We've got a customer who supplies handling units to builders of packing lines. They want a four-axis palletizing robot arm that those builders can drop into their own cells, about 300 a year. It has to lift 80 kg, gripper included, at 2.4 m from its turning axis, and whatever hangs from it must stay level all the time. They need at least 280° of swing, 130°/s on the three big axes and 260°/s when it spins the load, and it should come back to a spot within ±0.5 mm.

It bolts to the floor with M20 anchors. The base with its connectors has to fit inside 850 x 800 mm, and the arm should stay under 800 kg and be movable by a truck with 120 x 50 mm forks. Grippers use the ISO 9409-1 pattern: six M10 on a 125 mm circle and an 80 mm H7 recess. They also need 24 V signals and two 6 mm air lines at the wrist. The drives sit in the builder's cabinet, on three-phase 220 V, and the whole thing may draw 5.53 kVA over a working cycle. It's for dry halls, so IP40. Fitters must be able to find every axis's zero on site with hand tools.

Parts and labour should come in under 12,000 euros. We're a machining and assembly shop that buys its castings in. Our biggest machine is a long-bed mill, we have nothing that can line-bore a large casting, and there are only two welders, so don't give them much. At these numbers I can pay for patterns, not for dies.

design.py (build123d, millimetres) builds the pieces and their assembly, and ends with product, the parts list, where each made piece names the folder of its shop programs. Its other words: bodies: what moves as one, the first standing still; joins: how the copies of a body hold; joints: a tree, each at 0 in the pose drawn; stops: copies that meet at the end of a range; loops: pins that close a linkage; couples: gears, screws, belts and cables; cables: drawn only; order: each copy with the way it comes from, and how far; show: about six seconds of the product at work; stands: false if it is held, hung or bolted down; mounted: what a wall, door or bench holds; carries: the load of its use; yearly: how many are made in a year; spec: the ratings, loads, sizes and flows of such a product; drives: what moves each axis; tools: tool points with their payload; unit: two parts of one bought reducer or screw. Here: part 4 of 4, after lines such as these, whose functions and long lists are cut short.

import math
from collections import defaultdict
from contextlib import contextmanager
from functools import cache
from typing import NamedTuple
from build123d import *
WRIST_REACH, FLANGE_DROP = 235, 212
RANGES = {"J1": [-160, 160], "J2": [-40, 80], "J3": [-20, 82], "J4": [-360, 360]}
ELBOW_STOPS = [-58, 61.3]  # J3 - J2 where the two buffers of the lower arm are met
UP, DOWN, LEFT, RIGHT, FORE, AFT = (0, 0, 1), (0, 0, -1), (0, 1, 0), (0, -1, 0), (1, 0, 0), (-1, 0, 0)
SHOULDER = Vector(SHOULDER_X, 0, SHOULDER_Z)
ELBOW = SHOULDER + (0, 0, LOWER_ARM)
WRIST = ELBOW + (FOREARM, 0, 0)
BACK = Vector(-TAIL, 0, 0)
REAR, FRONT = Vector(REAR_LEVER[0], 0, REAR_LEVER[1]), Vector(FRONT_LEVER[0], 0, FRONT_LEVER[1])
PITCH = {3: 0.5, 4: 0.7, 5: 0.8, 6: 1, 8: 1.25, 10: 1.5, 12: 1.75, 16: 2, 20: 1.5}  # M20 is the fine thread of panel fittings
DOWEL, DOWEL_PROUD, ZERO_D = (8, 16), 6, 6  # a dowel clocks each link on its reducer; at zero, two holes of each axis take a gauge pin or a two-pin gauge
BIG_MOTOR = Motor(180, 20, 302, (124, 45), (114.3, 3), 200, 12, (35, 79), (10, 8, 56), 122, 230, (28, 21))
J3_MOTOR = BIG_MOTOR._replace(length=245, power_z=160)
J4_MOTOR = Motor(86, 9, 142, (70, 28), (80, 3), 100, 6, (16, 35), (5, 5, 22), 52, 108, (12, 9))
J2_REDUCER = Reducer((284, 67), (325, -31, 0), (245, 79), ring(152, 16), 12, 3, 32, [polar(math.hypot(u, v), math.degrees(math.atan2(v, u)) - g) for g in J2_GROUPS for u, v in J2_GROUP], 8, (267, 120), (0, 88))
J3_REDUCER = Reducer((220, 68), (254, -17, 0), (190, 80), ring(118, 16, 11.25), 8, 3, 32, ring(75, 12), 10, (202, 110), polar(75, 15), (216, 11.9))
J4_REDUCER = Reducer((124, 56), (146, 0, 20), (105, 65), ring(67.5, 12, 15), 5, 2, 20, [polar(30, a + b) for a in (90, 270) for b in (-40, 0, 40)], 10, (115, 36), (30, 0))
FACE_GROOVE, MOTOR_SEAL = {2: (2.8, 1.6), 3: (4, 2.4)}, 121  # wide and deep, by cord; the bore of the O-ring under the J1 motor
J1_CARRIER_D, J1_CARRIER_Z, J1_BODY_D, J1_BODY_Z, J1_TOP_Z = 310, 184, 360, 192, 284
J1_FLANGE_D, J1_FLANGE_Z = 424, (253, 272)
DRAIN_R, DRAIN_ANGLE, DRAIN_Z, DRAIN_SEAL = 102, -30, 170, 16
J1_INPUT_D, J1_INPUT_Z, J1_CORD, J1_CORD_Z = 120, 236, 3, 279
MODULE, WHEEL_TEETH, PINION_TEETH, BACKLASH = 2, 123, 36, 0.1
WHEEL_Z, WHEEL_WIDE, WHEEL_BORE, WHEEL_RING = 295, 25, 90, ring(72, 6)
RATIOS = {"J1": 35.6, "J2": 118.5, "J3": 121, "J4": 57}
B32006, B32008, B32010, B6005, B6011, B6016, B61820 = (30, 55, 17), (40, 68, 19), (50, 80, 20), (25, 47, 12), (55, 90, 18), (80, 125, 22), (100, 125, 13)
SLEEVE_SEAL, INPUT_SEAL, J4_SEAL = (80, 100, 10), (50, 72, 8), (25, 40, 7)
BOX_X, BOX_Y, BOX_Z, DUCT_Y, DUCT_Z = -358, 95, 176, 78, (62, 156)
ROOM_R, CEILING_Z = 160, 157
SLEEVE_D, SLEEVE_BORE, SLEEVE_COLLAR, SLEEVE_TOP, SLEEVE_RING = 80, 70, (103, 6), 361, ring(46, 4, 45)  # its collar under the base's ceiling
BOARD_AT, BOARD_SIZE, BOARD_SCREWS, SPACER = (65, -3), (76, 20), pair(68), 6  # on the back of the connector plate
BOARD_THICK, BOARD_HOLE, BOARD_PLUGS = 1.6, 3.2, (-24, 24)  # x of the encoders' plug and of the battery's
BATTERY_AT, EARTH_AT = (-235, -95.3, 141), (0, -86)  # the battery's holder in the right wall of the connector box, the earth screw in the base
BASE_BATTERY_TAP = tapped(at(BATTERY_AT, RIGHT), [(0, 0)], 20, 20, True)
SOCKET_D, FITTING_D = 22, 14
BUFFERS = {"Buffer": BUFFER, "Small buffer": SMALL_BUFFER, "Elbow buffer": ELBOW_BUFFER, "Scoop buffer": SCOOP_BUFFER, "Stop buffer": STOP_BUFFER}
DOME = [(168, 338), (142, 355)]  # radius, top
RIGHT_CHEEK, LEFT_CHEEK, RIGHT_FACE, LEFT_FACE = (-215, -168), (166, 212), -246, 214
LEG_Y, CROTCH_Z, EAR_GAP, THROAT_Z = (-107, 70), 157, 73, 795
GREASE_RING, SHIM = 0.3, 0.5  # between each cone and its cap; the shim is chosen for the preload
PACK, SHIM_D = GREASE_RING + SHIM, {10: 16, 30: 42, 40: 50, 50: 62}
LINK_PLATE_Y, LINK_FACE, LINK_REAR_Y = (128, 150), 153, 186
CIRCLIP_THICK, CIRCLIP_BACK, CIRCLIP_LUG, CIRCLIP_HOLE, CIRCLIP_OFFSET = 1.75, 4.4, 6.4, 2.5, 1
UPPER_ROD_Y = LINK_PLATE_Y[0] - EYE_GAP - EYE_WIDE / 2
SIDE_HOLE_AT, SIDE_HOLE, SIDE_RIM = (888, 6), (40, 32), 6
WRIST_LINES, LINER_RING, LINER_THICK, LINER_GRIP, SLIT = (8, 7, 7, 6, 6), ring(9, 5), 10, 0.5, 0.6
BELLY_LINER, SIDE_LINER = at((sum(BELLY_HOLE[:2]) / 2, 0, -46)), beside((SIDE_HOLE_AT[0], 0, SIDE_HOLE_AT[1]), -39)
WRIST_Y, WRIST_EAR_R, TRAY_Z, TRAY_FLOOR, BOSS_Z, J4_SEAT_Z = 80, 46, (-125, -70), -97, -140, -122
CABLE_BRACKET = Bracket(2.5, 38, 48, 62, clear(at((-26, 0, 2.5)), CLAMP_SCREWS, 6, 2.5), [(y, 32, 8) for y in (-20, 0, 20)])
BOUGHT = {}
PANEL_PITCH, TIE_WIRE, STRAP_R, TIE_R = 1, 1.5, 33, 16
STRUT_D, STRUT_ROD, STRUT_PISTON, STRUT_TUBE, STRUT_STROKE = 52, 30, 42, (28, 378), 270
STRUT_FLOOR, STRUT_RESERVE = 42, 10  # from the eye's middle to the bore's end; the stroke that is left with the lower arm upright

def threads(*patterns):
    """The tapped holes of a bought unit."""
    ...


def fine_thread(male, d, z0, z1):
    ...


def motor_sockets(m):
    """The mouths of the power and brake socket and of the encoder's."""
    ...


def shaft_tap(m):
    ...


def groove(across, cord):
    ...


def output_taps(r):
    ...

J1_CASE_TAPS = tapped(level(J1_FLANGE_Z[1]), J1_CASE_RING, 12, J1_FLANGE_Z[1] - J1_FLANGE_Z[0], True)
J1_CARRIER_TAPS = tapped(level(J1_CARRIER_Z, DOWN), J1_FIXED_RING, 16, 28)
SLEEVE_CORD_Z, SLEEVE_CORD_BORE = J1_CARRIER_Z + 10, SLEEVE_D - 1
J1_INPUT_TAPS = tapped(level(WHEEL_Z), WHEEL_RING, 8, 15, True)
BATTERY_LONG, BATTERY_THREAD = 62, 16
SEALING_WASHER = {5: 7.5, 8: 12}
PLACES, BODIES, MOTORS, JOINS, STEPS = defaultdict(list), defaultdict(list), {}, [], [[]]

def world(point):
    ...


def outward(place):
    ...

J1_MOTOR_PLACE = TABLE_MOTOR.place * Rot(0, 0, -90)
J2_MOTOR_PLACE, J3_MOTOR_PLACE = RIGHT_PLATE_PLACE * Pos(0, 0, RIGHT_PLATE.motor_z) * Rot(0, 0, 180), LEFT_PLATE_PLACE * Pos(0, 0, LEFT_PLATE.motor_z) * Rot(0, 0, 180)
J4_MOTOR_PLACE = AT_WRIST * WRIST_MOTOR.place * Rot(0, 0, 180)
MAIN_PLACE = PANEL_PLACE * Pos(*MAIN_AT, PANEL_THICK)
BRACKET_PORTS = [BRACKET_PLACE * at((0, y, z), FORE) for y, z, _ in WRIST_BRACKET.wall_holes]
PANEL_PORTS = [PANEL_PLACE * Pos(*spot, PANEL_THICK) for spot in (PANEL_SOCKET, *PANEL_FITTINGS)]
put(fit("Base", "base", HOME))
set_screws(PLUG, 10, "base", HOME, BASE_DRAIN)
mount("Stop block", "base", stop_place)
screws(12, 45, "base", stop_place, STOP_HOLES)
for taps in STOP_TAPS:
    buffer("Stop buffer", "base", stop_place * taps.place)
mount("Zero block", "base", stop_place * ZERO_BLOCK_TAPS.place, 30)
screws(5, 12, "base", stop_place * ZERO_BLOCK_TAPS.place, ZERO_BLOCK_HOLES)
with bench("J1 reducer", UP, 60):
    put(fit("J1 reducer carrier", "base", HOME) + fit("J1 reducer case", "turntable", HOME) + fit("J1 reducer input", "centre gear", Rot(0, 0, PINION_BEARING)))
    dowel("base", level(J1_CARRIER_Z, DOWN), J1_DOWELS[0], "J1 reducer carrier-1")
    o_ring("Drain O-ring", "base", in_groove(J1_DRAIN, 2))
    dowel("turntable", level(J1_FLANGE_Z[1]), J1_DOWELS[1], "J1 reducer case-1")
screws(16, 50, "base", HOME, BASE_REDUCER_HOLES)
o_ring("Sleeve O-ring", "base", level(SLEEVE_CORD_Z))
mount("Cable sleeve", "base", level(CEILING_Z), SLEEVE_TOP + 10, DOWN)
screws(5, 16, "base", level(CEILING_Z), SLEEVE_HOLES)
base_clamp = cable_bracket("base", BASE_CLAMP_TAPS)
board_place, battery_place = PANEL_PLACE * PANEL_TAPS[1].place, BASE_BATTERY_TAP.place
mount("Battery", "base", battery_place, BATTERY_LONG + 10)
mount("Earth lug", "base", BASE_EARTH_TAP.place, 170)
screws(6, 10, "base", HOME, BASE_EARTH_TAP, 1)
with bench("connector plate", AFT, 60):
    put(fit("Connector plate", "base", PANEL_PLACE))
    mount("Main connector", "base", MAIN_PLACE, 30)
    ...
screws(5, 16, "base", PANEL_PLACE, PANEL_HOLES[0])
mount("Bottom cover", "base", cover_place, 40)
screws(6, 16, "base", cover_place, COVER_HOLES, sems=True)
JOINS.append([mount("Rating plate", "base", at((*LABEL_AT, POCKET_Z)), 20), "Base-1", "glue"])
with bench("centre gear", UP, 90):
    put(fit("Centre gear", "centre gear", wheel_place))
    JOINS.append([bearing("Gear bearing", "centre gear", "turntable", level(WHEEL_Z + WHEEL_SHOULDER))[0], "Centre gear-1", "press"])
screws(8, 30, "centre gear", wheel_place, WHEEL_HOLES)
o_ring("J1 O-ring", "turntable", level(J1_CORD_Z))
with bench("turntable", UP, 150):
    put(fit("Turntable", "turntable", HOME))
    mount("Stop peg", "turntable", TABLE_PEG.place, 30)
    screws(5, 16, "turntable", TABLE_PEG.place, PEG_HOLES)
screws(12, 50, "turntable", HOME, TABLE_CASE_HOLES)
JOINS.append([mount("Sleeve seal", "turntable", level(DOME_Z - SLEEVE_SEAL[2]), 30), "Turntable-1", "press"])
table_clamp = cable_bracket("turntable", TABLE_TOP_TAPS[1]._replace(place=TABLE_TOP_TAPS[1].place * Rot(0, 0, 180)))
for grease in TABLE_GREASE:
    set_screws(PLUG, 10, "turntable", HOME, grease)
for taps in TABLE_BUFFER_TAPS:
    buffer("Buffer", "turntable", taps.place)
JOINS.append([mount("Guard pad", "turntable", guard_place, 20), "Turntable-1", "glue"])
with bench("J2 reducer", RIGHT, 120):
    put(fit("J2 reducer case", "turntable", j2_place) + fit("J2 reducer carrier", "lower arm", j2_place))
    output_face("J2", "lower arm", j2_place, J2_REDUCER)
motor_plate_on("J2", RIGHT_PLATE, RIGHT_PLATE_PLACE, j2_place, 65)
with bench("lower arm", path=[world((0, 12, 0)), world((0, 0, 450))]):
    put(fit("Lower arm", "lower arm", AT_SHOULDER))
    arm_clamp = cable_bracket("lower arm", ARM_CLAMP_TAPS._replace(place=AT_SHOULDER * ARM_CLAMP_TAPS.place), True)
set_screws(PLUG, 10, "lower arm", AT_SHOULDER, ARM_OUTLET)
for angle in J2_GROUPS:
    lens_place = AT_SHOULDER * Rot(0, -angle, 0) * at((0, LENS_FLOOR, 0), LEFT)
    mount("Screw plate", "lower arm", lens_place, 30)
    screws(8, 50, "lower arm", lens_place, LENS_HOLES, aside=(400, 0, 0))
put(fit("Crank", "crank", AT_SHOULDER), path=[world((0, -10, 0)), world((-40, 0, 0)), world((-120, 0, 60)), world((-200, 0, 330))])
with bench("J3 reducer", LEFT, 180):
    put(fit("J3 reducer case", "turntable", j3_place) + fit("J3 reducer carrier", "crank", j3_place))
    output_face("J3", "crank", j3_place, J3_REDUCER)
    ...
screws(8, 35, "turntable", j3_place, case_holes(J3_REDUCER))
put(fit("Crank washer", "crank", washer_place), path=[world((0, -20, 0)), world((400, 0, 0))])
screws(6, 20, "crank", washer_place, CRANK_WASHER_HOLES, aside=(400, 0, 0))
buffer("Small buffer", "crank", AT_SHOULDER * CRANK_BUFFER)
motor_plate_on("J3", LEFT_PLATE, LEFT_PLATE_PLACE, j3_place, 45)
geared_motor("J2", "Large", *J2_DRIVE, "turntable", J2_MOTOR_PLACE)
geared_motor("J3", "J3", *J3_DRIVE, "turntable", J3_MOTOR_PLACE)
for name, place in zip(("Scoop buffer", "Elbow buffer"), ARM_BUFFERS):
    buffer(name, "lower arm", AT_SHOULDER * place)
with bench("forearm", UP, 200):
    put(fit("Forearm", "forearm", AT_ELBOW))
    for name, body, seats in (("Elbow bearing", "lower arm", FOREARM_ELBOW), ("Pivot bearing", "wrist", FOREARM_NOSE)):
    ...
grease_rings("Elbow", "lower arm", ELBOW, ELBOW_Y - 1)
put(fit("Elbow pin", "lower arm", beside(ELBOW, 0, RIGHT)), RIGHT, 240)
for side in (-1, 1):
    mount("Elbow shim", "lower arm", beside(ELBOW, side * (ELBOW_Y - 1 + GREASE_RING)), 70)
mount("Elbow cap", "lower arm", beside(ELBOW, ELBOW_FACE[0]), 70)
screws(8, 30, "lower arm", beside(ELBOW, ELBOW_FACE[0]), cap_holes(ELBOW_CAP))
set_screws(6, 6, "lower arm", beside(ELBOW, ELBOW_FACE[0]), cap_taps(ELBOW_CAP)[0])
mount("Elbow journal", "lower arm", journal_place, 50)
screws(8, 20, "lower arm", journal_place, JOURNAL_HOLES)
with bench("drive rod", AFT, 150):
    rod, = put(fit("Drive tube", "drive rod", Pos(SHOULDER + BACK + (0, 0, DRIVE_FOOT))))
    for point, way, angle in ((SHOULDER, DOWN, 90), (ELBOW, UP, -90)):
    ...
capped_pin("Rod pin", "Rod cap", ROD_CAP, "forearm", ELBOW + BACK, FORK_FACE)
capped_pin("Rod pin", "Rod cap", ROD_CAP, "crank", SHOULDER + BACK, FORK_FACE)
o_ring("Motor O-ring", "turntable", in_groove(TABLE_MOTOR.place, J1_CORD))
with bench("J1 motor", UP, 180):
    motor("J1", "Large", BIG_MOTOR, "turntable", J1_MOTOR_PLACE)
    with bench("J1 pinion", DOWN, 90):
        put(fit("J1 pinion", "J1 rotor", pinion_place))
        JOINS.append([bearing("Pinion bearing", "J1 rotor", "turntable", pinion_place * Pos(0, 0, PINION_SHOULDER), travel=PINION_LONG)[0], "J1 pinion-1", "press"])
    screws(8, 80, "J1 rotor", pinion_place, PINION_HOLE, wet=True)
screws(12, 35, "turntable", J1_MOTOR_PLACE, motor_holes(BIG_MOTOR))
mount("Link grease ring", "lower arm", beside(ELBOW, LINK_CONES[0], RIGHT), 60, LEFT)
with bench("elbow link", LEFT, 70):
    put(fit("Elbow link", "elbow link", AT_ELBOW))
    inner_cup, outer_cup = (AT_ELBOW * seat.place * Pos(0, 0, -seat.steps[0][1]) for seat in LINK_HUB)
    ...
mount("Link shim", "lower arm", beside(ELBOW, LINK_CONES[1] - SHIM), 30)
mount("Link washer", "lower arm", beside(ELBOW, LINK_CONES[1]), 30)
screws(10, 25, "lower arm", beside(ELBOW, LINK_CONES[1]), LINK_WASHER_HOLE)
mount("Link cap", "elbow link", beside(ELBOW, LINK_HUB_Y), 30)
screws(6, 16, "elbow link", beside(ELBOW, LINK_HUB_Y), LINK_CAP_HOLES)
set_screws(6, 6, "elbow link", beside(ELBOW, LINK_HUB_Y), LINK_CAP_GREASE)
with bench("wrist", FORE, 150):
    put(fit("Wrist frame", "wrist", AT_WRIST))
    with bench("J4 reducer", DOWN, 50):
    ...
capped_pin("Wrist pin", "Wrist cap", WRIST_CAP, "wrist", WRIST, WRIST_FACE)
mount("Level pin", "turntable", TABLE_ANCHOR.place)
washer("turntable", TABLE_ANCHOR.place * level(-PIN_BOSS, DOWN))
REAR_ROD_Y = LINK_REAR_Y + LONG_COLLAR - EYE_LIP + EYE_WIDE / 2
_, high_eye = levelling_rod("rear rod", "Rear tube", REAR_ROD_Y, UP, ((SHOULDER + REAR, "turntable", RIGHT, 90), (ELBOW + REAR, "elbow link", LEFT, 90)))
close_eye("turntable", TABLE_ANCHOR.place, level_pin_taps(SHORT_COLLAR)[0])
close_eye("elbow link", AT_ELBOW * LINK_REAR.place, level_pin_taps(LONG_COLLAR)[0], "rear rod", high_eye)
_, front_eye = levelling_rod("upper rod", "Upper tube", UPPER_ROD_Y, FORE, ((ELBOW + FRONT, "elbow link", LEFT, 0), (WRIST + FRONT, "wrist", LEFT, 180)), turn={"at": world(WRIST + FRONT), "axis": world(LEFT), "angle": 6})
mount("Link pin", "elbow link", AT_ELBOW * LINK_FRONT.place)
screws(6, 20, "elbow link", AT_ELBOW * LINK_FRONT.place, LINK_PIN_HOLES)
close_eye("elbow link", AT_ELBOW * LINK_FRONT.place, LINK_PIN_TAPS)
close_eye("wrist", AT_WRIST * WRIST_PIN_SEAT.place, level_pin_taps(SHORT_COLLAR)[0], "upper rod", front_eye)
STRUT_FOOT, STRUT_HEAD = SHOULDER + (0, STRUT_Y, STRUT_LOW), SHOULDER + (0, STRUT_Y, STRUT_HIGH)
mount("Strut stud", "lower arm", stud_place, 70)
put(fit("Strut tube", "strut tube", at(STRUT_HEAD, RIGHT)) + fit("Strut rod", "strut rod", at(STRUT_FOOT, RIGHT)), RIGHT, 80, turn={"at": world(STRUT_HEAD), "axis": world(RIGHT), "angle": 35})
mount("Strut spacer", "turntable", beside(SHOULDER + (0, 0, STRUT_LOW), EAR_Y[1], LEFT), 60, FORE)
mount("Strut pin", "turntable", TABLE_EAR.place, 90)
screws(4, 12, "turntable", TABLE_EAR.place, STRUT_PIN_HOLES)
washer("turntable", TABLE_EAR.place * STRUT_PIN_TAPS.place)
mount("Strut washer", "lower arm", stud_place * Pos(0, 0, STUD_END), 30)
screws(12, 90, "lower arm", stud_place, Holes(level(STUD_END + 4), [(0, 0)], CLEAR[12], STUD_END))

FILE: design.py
# ---------------------------------------------------------------- the product
RED, BLACK, BLACKENED = "#e01b22 paint", "#1e1e20 paint", "blackened steel"
IRON, DUCTILE, ALUMINIUM, C45, ALLOY, MILD = "cast iron", "ductile iron", "aluminium A356", "steel C45", "alloy steel 42CrMo4", "mild steel S235"
MADE = {
    "Base": (IRON, BLACK), "Turntable": (IRON, RED), "Lower arm": (ALUMINIUM, RED), "Forearm": (ALUMINIUM, RED), "Wrist frame": (ALUMINIUM, RED), "Crank": (DUCTILE, RED), "Elbow link": (DUCTILE, BLACK),
    "J2 motor plate": (IRON, BLACK), "J3 motor plate": (IRON, BLACK), "J3 hub": (C45, BLACKENED), "Tool flange": (C45, BLACKENED), "Centre gear": (ALLOY, "steel"), "J1 pinion": (ALLOY, "steel"),
    "Cable sleeve": (MILD, BLACKENED), "Bottom cover": (MILD, BLACK), "Connector plate": (MILD, BLACK), "Wrist bracket": (MILD, BLACK), "Cable bracket": (MILD, BLACK), "Screw plate": (C45, BLACKENED),
    "Rating plate": ("aluminium 5052-H32", "#3a3a3c paint"), "Battery board": ("FR4", "green plastic"), "Stop block": (MILD, BLACKENED), "Zero block": (MILD, BLACKENED), "Stop peg": (ALLOY, BLACKENED), "Crank washer": (C45, RED),
    **{name: ("TPU", "#d9721c plastic") for name in BUFFERS}, **{name: ("rubber NBR", "black rubber") for name in ("Guard pad", "Side liner", "Belly liner")},
    "Drive tube": (MILD, BLACK), "Rear tube": (MILD, BLACK), "Upper tube": (MILD, BLACK), "Drive eye": (MILD, BLACK), "Level eye": (MILD, BLACK),
    **{name: (C45, BLACKENED) for name in ("Rod cap", "Wrist cap", "Elbow cap", "Link cap", "Eye cap", "Link washer", "Strut washer", "Strut spacer")}, "Pin washer": (C45, "zinc steel"),
    **{name: (ALLOY, BLACKENED) for name in ("Rod pin", "Wrist pin", "Elbow pin", "Elbow journal", "Level pin", "Long level pin", "Mast pin", "Link pin", "Strut pin", "Strut stud")},
}


def bought(name, sold_as, grams, finish="steel", material="steel", **more):
    BOUGHT[name] = {"bought": sold_as, "grams": grams, "finish": finish, "material": material, **more}


for kind, m, sold_as, grams in (("Large", BIG_MOTOR, "AC servo motor 180 frame 220 V 5.5 kW 35 N m 30 A, 3000 rpm at most, with shaft seal, 24 V brake and absolute encoder", (20500, 6200, 3000, 300)),
                                ("J3", J3_MOTOR, "AC servo motor 180 frame 220 V 4.3 kW 27 N m 23 A, 3000 rpm at most, with shaft seal, 24 V brake and absolute encoder", (15500, 4700, 3000, 300)),
                                ("J4", J4_MOTOR, "AC servo motor 90 frame 220 V 750 W 2.4 N m 3000 rpm with 24 V brake and absolute encoder", (2600, 750, 330, 80))):
    bought(f"{kind} motor", sold_as, grams[0], "#222224 paint", "aluminium")
    bought(f"{kind} motor rotor", sold_as, grams[1], threads=threads(shaft_tap(m)))
    bought(f"{kind} motor brake", sold_as, grams[2])
    bought(f"{kind} motor encoder", sold_as, grams[3], "green plastic", "PBT")
for axis, r, size, grams in (("J2", J2_REDUCER, "320, 3136 N m", (17300, 26000, 1000)), ("J3", J3_REDUCER, "160, 1600 N m", (8600, 13500, 700)), ("J4", J4_REDUCER, "20, 167 N m", (1900, 2800, 80))):
    sold_as = f"cycloidal reducer size {size}, {RATIOS[axis]}:1, with main bearings and input gear"
    bought(f"{axis} reducer case", sold_as, grams[0], BLACKENED)
    bought(f"{axis} reducer carrier", sold_as, grams[1], BLACKENED, threads=threads(output_taps(r)))
    bought(f"{axis} reducer input gear", sold_as, grams[2])
    BOUGHT[f"{axis} O-ring"], BOUGHT[f"{axis} output O-ring"] = ({"bought": f"ORING {seal}x{r.cord}"} for seal in r.seals)
for part, grams, taps in (("case", 22000, J1_CASE_TAPS), ("carrier", 46000, J1_CARRIER_TAPS), ("input", 4000, J1_INPUT_TAPS)):
    bought(f"J1 reducer {part}", f"hollow cycloidal reducer size 320, 3136 N m, {RATIOS['J1']}:1, with main bearings", grams, threads=threads(taps))
BOUGHT["J1 O-ring"] = {"bought": f"ORING {groove(J1_BODY_D, J1_CORD)}x{J1_CORD}"}
BOUGHT["Sleeve O-ring"], BOUGHT["Motor O-ring"] = {"bought": f"ORING {SLEEVE_CORD_BORE}x{J1_CORD}"}, {"bought": f"ORING {MOTOR_SEAL}x{J1_CORD}"}
BOUGHT["Drain O-ring"], BOUGHT["Dowel"] = {"bought": f"ORING {DRAIN_SEAL}x2"}, {"bought": "ISO2338 {}x{}".format(*DOWEL)}
for name, size, grams in (("Cable strap", "7.6 x 300", 3), ("Cable tie", "4.8 x 160", 1)):
    bought(name, f"cable tie {size}", grams, "black plastic", "PA6")
for name, d, grams in (("Link", 10, 0.5), ("Pivot", B32006[0], 2.7), ("Elbow", B32010[0], 4)):
    bought(f"{name} shim", f"shim ring DIN 988 {d}x{SHIM_D[d]}x{SHIM}", grams)
for name, number, grams in (("Pivot", 32006, 4), ("Link", 32008, 6), ("Elbow", 32010, 7)):
    bought(f"{name} grease ring", f"sheet steel grease ring for bearing {number}", grams, "zinc steel")
for d, across in SEALING_WASHER.items():
    bought(f"Sealing washer M{d}", f"sealing washer DIN 7603 A {d}x{across}x1", {5: 0.2, 8: 0.5}[d], "copper", "copper")
for name, sold_as, grams in (("Pivot", "tapered roller bearing 32006", 170), ("Link", "tapered roller bearing 32008", 270), ("Elbow", "tapered roller bearing 32010", 370),
                             ("Hub", "ball bearing 6016-2RS", 850), ("Gear", "ball bearing 61820", 310), ("Pinion", "ball bearing 6011", 380)):
    for part in ("inner", "outer"):
        bought(f"{name} bearing {part} ring", sold_as, grams / 2, material="bearing steel")
BOUGHT["Eye bearing inner ring"] = BOUGHT["Eye bearing outer ring"] = {"bought": "BEARING 6005"}  # the sealed kind, 2RS
bought("Circlip", f"circlip for bores DIN 472 {B6005[1]}x{CIRCLIP_THICK}", 7, BLACKENED, "spring steel", flexible=True)
for name, size in (("Sleeve seal", SLEEVE_SEAL), ("Input seal", INPUT_SEAL), ("J4 seal", J4_SEAL)):
    bought(name, "radial shaft seal {}x{}x{} NBR".format(*size), size[1] // 3, "black rubber", "rubber NBR")
bought("Key", "parallel key DIN 6885 A 10x8x56", 34)
bought("Small key", "parallel key DIN 6885 A 5x5x22", 4)
bought("Motor plug", "keyed circular power plug 630 V 70 A, with brake contacts", 110, "black plastic", "PA6")
bought("Encoder plug", "keyed shielded circular plug, 12 poles, 50 V 3 A", 45, "black plastic", "PA6")
bought("Small plug", "keyed servo plug 250 V 15 A, with brake contacts", 12, "black plastic", "PA6")
bought("Small encoder plug", "keyed shielded encoder plug, 9 poles, 50 V 2 A", 3, "black plastic", "PA6")
bought("Strut tube", f"tension gas spring 2500 N stroke {STRUT_STROKE} with rod ends", 3100, BLACK)
bought("Strut rod", f"tension gas spring 2500 N stroke {STRUT_STROKE} with rod ends", 2400, "chrome")
bought("Main connector", "heavy-duty connector 500 V, 12 poles of 70 A, 12 of 16 A and 42 of 10 A, with lid", 650, BLACK, "aluminium")
bought("Signal socket", "12-pole signal socket M22 24 V 5 A", 30, "#2f7d4f plastic", "PA6", threads=fine_thread(True, SOCKET_D, 0, -14))
bought("Signal socket nut", "lock nut M22x1", 6, threads=fine_thread(False, SOCKET_D, 0, 4))
bought("Air fitting", "push-in bulkhead fitting for 6 mm tube", 20, "chrome", "brass", threads=fine_thread(True, FITTING_D, 0, -14))
bought("Air fitting nut", "lock nut M14x1", 4, threads=fine_thread(False, FITTING_D, 0, 4))
bought("Battery", "encoder battery ER14505 3.6 V (primary) in a panel holder M20x1.5 with coin-slot cap", 30, "black plastic", "ABS",
       threads=[{**fine_thread(True, BASE_BATTERY_TAP.d, 0, -BATTERY_THREAD)[0], "pitch": PITCH[BASE_BATTERY_TAP.d]}])
bought("Spacer", "nylon spacer 6x3.2x6", 0.2, "white plastic", "PA6")
bought("Earth lug", "ring terminal M6 for 6 mm2", 2, "copper", "copper")

# Supply rails, all from the cabinet, where they are fused and each drive watches its motor's load, through the main connector. Its two-channel stop circuit takes the torque off all drives and drops the brakes.
#   220 V three-phase from four servo drives, each by its power cable; rated and peak current, cores, and the poles of main connector and plug:
#     J1 30 and 57 A, J2 30 and 70 A, 4 x 6 mm2, 70 A; J3 23 and 35 A, 4 x 4 mm2, 70 A; J4 4 and 11 A, 4 x 0.75 mm2, 16 and 15 A
#     The cabinet draws 5.53 kVA over a palletizing cycle: the motors run far under their rated power, and share one DC link for their peaks
#   24 V, 4 A from the drives' brake outputs: one brake in each motor, by a pair in the same cable
#   5 V, 0.5 A from the drives' encoder inputs: one absolute encoder in each motor, by its shielded encoder cable
#   3.6 V, 0.2 mA from the battery board: keeps the four encoders' counts, by a pair spliced into each encoder cable at the main connector
#   24 V, 2 A and air at 6 bar for the tool: from the socket and fittings on the base to those on the wrist
#   earth: from the main connector to the lug in the base, and to each motor in its power cable
# All are torsion-rated robot cables (360 degrees a metre). J1's 160 degrees fall on the 0.8 m between the ties in the base and on the turntable.
CABLES = []  # the harness and its plugs
BUNDLE_R, SLACK = 24, 32
BASE_LOOP = [((-190, 0, 96), (1, 0, -0.15)), ((base_clamp.position.X, 0, CEILING_Z - CABLE_BRACKET.high - BUNDLE_R), FORE), ((-30, 38, 76), (0.6, 0.8, -0.1)), ((58, 110, 66), FORE), ((118, 52, 62), RIGHT), ((62, -4, 62), AFT)]


def port(body, place, out=0, inward=True):
    """A cable's end at a socket."""
    return body, (place * Pos(0, 0, out)).position, outward(place) * (-1 if inward else 1)


def cable(d, finish, *points):
    CABLES.append({"d": d, "finish": finish, "through": [[body, world(point), world(Vector(way).normalized())] for body, point, way in points]})


def riser(start, u, v):
    """From the connector plate through its loop in the base, up the J1 sleeve at (u, v), and over the turntable's bracket."""
    sides = [Vector(way).cross(Vector(UP)).normalized() for _, way in BASE_LOOP]
    loop = [("base", Vector(point) + side * v + side.cross(Vector(way)).normalized() * u, way) for (point, way), side in zip(BASE_LOOP, sides)]
    return [start, *loop, ("base", (u, v, 132), UP), ("turntable", (u, v, SLEEVE_TOP), UP), ("turntable", (table_clamp.position.X, v, DOME[1][1] + CABLE_BRACKET.high + BUNDLE_R - u), FORE)]


def main_pin(u, v):
    return port("base", MAIN_PLACE * Pos(u, v, 0), -14)


def arm_run(k):
    """Through the J2 axis, past the tie in the lower arm, up it in waves that pay out for the elbow, and through the forearm's two liners."""
    a, b = LINER_RING[k]
    tie = arm_clamp.position + (TIE_R - 4 + 0.9 * a, 10 + 0.9 * b, CABLE_BRACKET.wall_holes[0][1])
    waves = [("lower arm", SHOULDER + (a + side * SLACK, b + side * SLACK, z), UP) for side, z in ((1, 335), (-1, 480), (1, 625))]
    return [("turntable", (205, -30 + b, 455 - a), (1, -0.2, 0.7)), ("lower arm", SHOULDER + (a, -45 + b, 0), UP), ("lower arm", tie, UP), *waves, ("lower arm", SHOULDER + (a - 8, b, THROAT_Z - 15), UP),
            ("forearm", ELBOW + (BELLY_LINER * Pos(a, b)).position, UP), ("forearm", ELBOW + (190, b, 45 - a), FORE), ("forearm", ELBOW + (820, 14 - a, SIDE_HOLE_AT[1] + b), FORE),
            ("forearm", ELBOW + (SIDE_LINER * Pos(a, b, LINER_THICK / 2)).position, RIGHT)]


POWER, FEEDBACK = "#202020 rubber", "#303030 rubber"
for k, (sizes, finish) in enumerate((((16, 16, 14), POWER), ((7, 7, 7), FEEDBACK))):
    j1, j2, j3, j4 = (port(body, place * motor_sockets(m)[k], 0.35 * m.plugs[k]) for body, place, m in
                      (("turntable", J1_MOTOR_PLACE, BIG_MOTOR), ("turntable", J2_MOTOR_PLACE, BIG_MOTOR), ("turntable", J3_MOTOR_PLACE, J3_MOTOR), ("wrist", J4_MOTOR_PLACE, J4_MOTOR)))
    for d, pin, spot, z, run in ((sizes[0], 22, ((-9, -12), (-19, -3))[k], 402 + 13 * k, [("turntable", (20 - 16 * k, -290, 480), UP), ("turntable", j1[1] + (4, -55, -58), UP), j1]),
                                 (sizes[1], -10, ((8, -12), (19, -4))[k], 384 - 13 * k, [("turntable", (110, -330, 440 - 14 * k), (0.5, -1, 0.6)), ("turntable", (125, -450, 548 - 14 * k), (-0.2, -1, 0.3)), ("turntable", j2[1] + (-55, 58, -8), (0, -1, 0.1)), j2])):
        cable(d, finish, *riser(main_pin(28, pin - 16 * k), *spot), ("turntable", (128, -74, z + 14), RIGHT), ("turntable", (82, -130, z + 3), (-1, -0.45, -0.1)), ("turntable", (38, -200, z), RIGHT), *run)
    cable(sizes[2], finish, *riser(main_pin(-28, 22 - 16 * k), *((-8, 9), (-19, 5))[k]), ("turntable", (122, 80, 428 + 12 * k), LEFT), ("turntable", (112, 195, 420 + 14 * k), LEFT), ("turntable", (120 - 14 * k, 285, 520), (0, 0.4, 1)),
          ("turntable", (140 - 14 * k, 335, 700 + 8 * k), (0.3, 0.5, 1)), ("turntable", j3[1] - j3[2] * 60 + (0, -60, 0), LEFT), j3)
    cable(WRIST_LINES[k], finish, *riser(main_pin(0, 22 - 16 * k), *((4, 2), (-3, -2))[k]), *arm_run(k), ("forearm", ELBOW + (935 - 14 * k, -82, 46), (0.8, 0.3, 1)),
          ("forearm", ELBOW + (1000, -30 + 10 * k, 84 + 4 * k), (1, 0.5, 0)), ("wrist", j4[1] + (-70, -4, 26 - 20 * k), (1, 0.1, 0.5 * k - 0.6)), j4)
# the tool's lines cross the wrist's pivot on its axis, outside the cap
for k, (finish, u, v) in enumerate(((FEEDBACK, 13, 5), ("#202838 plastic", 4, 13), ("#202838 plastic", 12, 14))):
    cable(WRIST_LINES[k + 2], finish, *riser(port("base", PANEL_PORTS[k], -14), u, v), *arm_run(k + 2), ("forearm", ELBOW + (945, -106 - 8 * k, 14), FORE),
          ("wrist", WRIST + (0, -110 - 8 * k, 0), (1, 0, -0.7)), ("wrist", WRIST + (62, -112 - 6 * k, -66 - 9 * k), (0.8, 0.1, -1)), port("wrist", BRACKET_PORTS[k], -14, False))
cable(5, "#c8c020 plastic", main_pin(0, -26), ("base", (-170, -45, 85), FORE), ("base", (-70, EARTH_AT[1], 115), (1, 0, 0.5)), ("base", (EARTH_AT[0] - 18, EARTH_AT[1], CEILING_Z - 3), (1, 0, 0.5)))
board_top = SPACER + BOARD_THICK + 4
cable(5, FEEDBACK, main_pin(-28, -26), ("base", (BOX_X + 45, -20, 72), RIGHT), port("base", board_place * Pos(BOARD_PLUGS[0], 0, 0), board_top))
for side, finish in ((1, "red plastic"), (-1, "black plastic")):
    cable(2, finish, port("base", battery_place * Pos(4 * side, 0, 0), -BATTERY_LONG), ("base", (BATTERY_AT[0] - 35, -16, 148 + 2 * side), AFT), ("base", (BOX_X + 50, -60, 146 + 2 * side), (-1, -0.6, -0.3)),
          port("base", board_place * Pos(BOARD_PLUGS[1], -side, 0), board_top))


def hinge(name, on, moves, point, axis=LEFT):
    return {"name": name, "type": "hinge", "on": on, "moves": moves, "at": world(point), "axis": world(axis), **({"range": RANGES[name]} if name in RANGES else {})}


def drive(joint, rated, peak, speed):
    return {"joint": joint, "by": MOTORS[joint], "rated": rated, "peak": peak, "speed": speed, "brake": True}


TOOL = WRIST + (WRIST_REACH, 0, -FLANGE_DROP)
product = {
    "name": "Four-axis palletizing robot, 80 kg",
    "yearly": 300,
    "pieces": {**{name: {"folder": name.lower().replace(" ", "_"), "material": material, "finish": finish} for name, (material, finish) in MADE.items()}, **BOUGHT},

    "bodies": dict(BODIES),
    "joins": JOINS,
    "joints": [
        hinge("J1", "base", "turntable", (0, 0, J1_FLANGE_Z[0]), UP),
        hinge("J2", "turntable", "lower arm", SHOULDER + (0, RIGHT_CHEEK[1], 0)),
        hinge("J3", "turntable", "crank", SHOULDER + (0, LEFT_CHEEK[0], 0)),
        {**hinge("elbow", "lower arm", "forearm", ELBOW), "range": ELBOW_STOPS},
        hinge("wrist", "forearm", "wrist", WRIST),
        hinge("J4", "wrist", "flange", WRIST + (WRIST_REACH, 0, J4_SEAT_Z - 30), UP),
        hinge("drive rod", "crank", "drive rod", SHOULDER + BACK),
        hinge("elbow link", "lower arm", "elbow link", ELBOW + (0, LINK_FACE, 0)),
        hinge("rear rod", "turntable", "rear rod", SHOULDER + REAR + (0, REAR_ROD_Y, 0)),
        hinge("upper rod", "elbow link", "upper rod", ELBOW + FRONT + (0, UPPER_ROD_Y, 0)),
        hinge("strut", "turntable", "strut rod", STRUT_FOOT),
        {"name": "strut stroke", "type": "slide", "on": "strut rod", "moves": "strut tube", "at": world(STRUT_HEAD - (0, 0, 200)), "axis": [0, 0, 1], "range": [-STRUT_RESERVE, STRUT_STROKE - STRUT_RESERVE]},
        hinge("centre gear", "turntable", "centre gear", (0, 0, WHEEL_Z), UP),
        hinge("J1 rotor", "turntable", "J1 rotor", J1_MOTOR_PLACE.position, UP),
        hinge("J2 rotor", "turntable", "J2 rotor", J2_MOTOR_PLACE.position),
        hinge("J3 rotor", "turntable", "J3 rotor", J3_MOTOR_PLACE.position),
        hinge("J4 rotor", "wrist", "J4 rotor", J4_MOTOR_PLACE.position, UP),
    ],
    "stops": [{"joint": "elbow", "at": angle, "between": ["Forearm-1", name]} for angle, name in zip(ELBOW_STOPS, ("Elbow buffer-1", "Scoop buffer-1"))],
    "loops": [{"between": bodies, "at": world(point), "axis": world(LEFT)} for bodies, point in (
        (["drive rod", "forearm"], ELBOW + BACK), (["rear rod", "elbow link"], ELBOW + REAR + (0, REAR_ROD_Y, 0)), (["upper rod", "wrist"], WRIST + FRONT + (0, UPPER_ROD_Y, 0)), (["strut tube", "lower arm"], STRUT_HEAD))],
    "couples": [
        {"follows": "centre gear", "drive": "J1", "ratio": -RATIOS["J1"], "between": ["J1 reducer input-1", "J1 reducer carrier-1"], "unit": True},
        {"follows": "J1 rotor", "drive": "centre gear", "ratio": -WHEEL_TEETH / PINION_TEETH, "between": ["J1 pinion-1", "Centre gear-1"]},
        *({"follows": f"{axis} rotor", "drive": axis, "ratio": RATIOS[axis], "between": [f"{axis} reducer input gear-1", f"{axis} reducer carrier-1"], "unit": True} for axis in ("J2", "J3", "J4")),
    ],
    # at the joint: the lesser of the reducer's rating and the motor's torque times the ratio at 80 %; each drive limits the peak to what stands here
    "drives": [drive("J1", 3136, 6400, 148), drive("J2", 3136, 7800, 148), drive("J3", 1600, 4000, 148), drive("J4", 109, 305, 299)],
    "tools": [{"on": "Tool flange-1", "at": world(TOOL), "payload_kg": 80}],
    "carries": [{"on": ["Tool flange-1"], "newtons": 785}],
    "cables": CABLES,
    "order": STEPS[0],
    "show": [{"move": {"J2": 36, "J3": 38}, "seconds": 1.2}, {"move": {"J2": 8, "J3": -8}, "seconds": 1}, {"move": {"J1": 110, "J4": -180}, "seconds": 1.3}, {"move": {"J2": 66, "J3": 26}, "seconds": 1.1},
             {"move": {"J2": 24, "J3": -6}, "seconds": 1}, {"move": {"J1": -55, "J2": -12, "J3": -16, "J4": 180}, "seconds": 1.6}, {"move": {"J1": 0, "J2": 0, "J3": 0, "J4": 0}, "seconds": 0.9}],
    "stands": False,
    "mounted": ["Base-1"],
    # the supply is three-phase, 5.53 kVA
    "spec": {"grams": 686000, "volts": 220, "watts": 5530, "ip": 40, "mates": [["Tool flange-1", "PCD 125"]]},
}
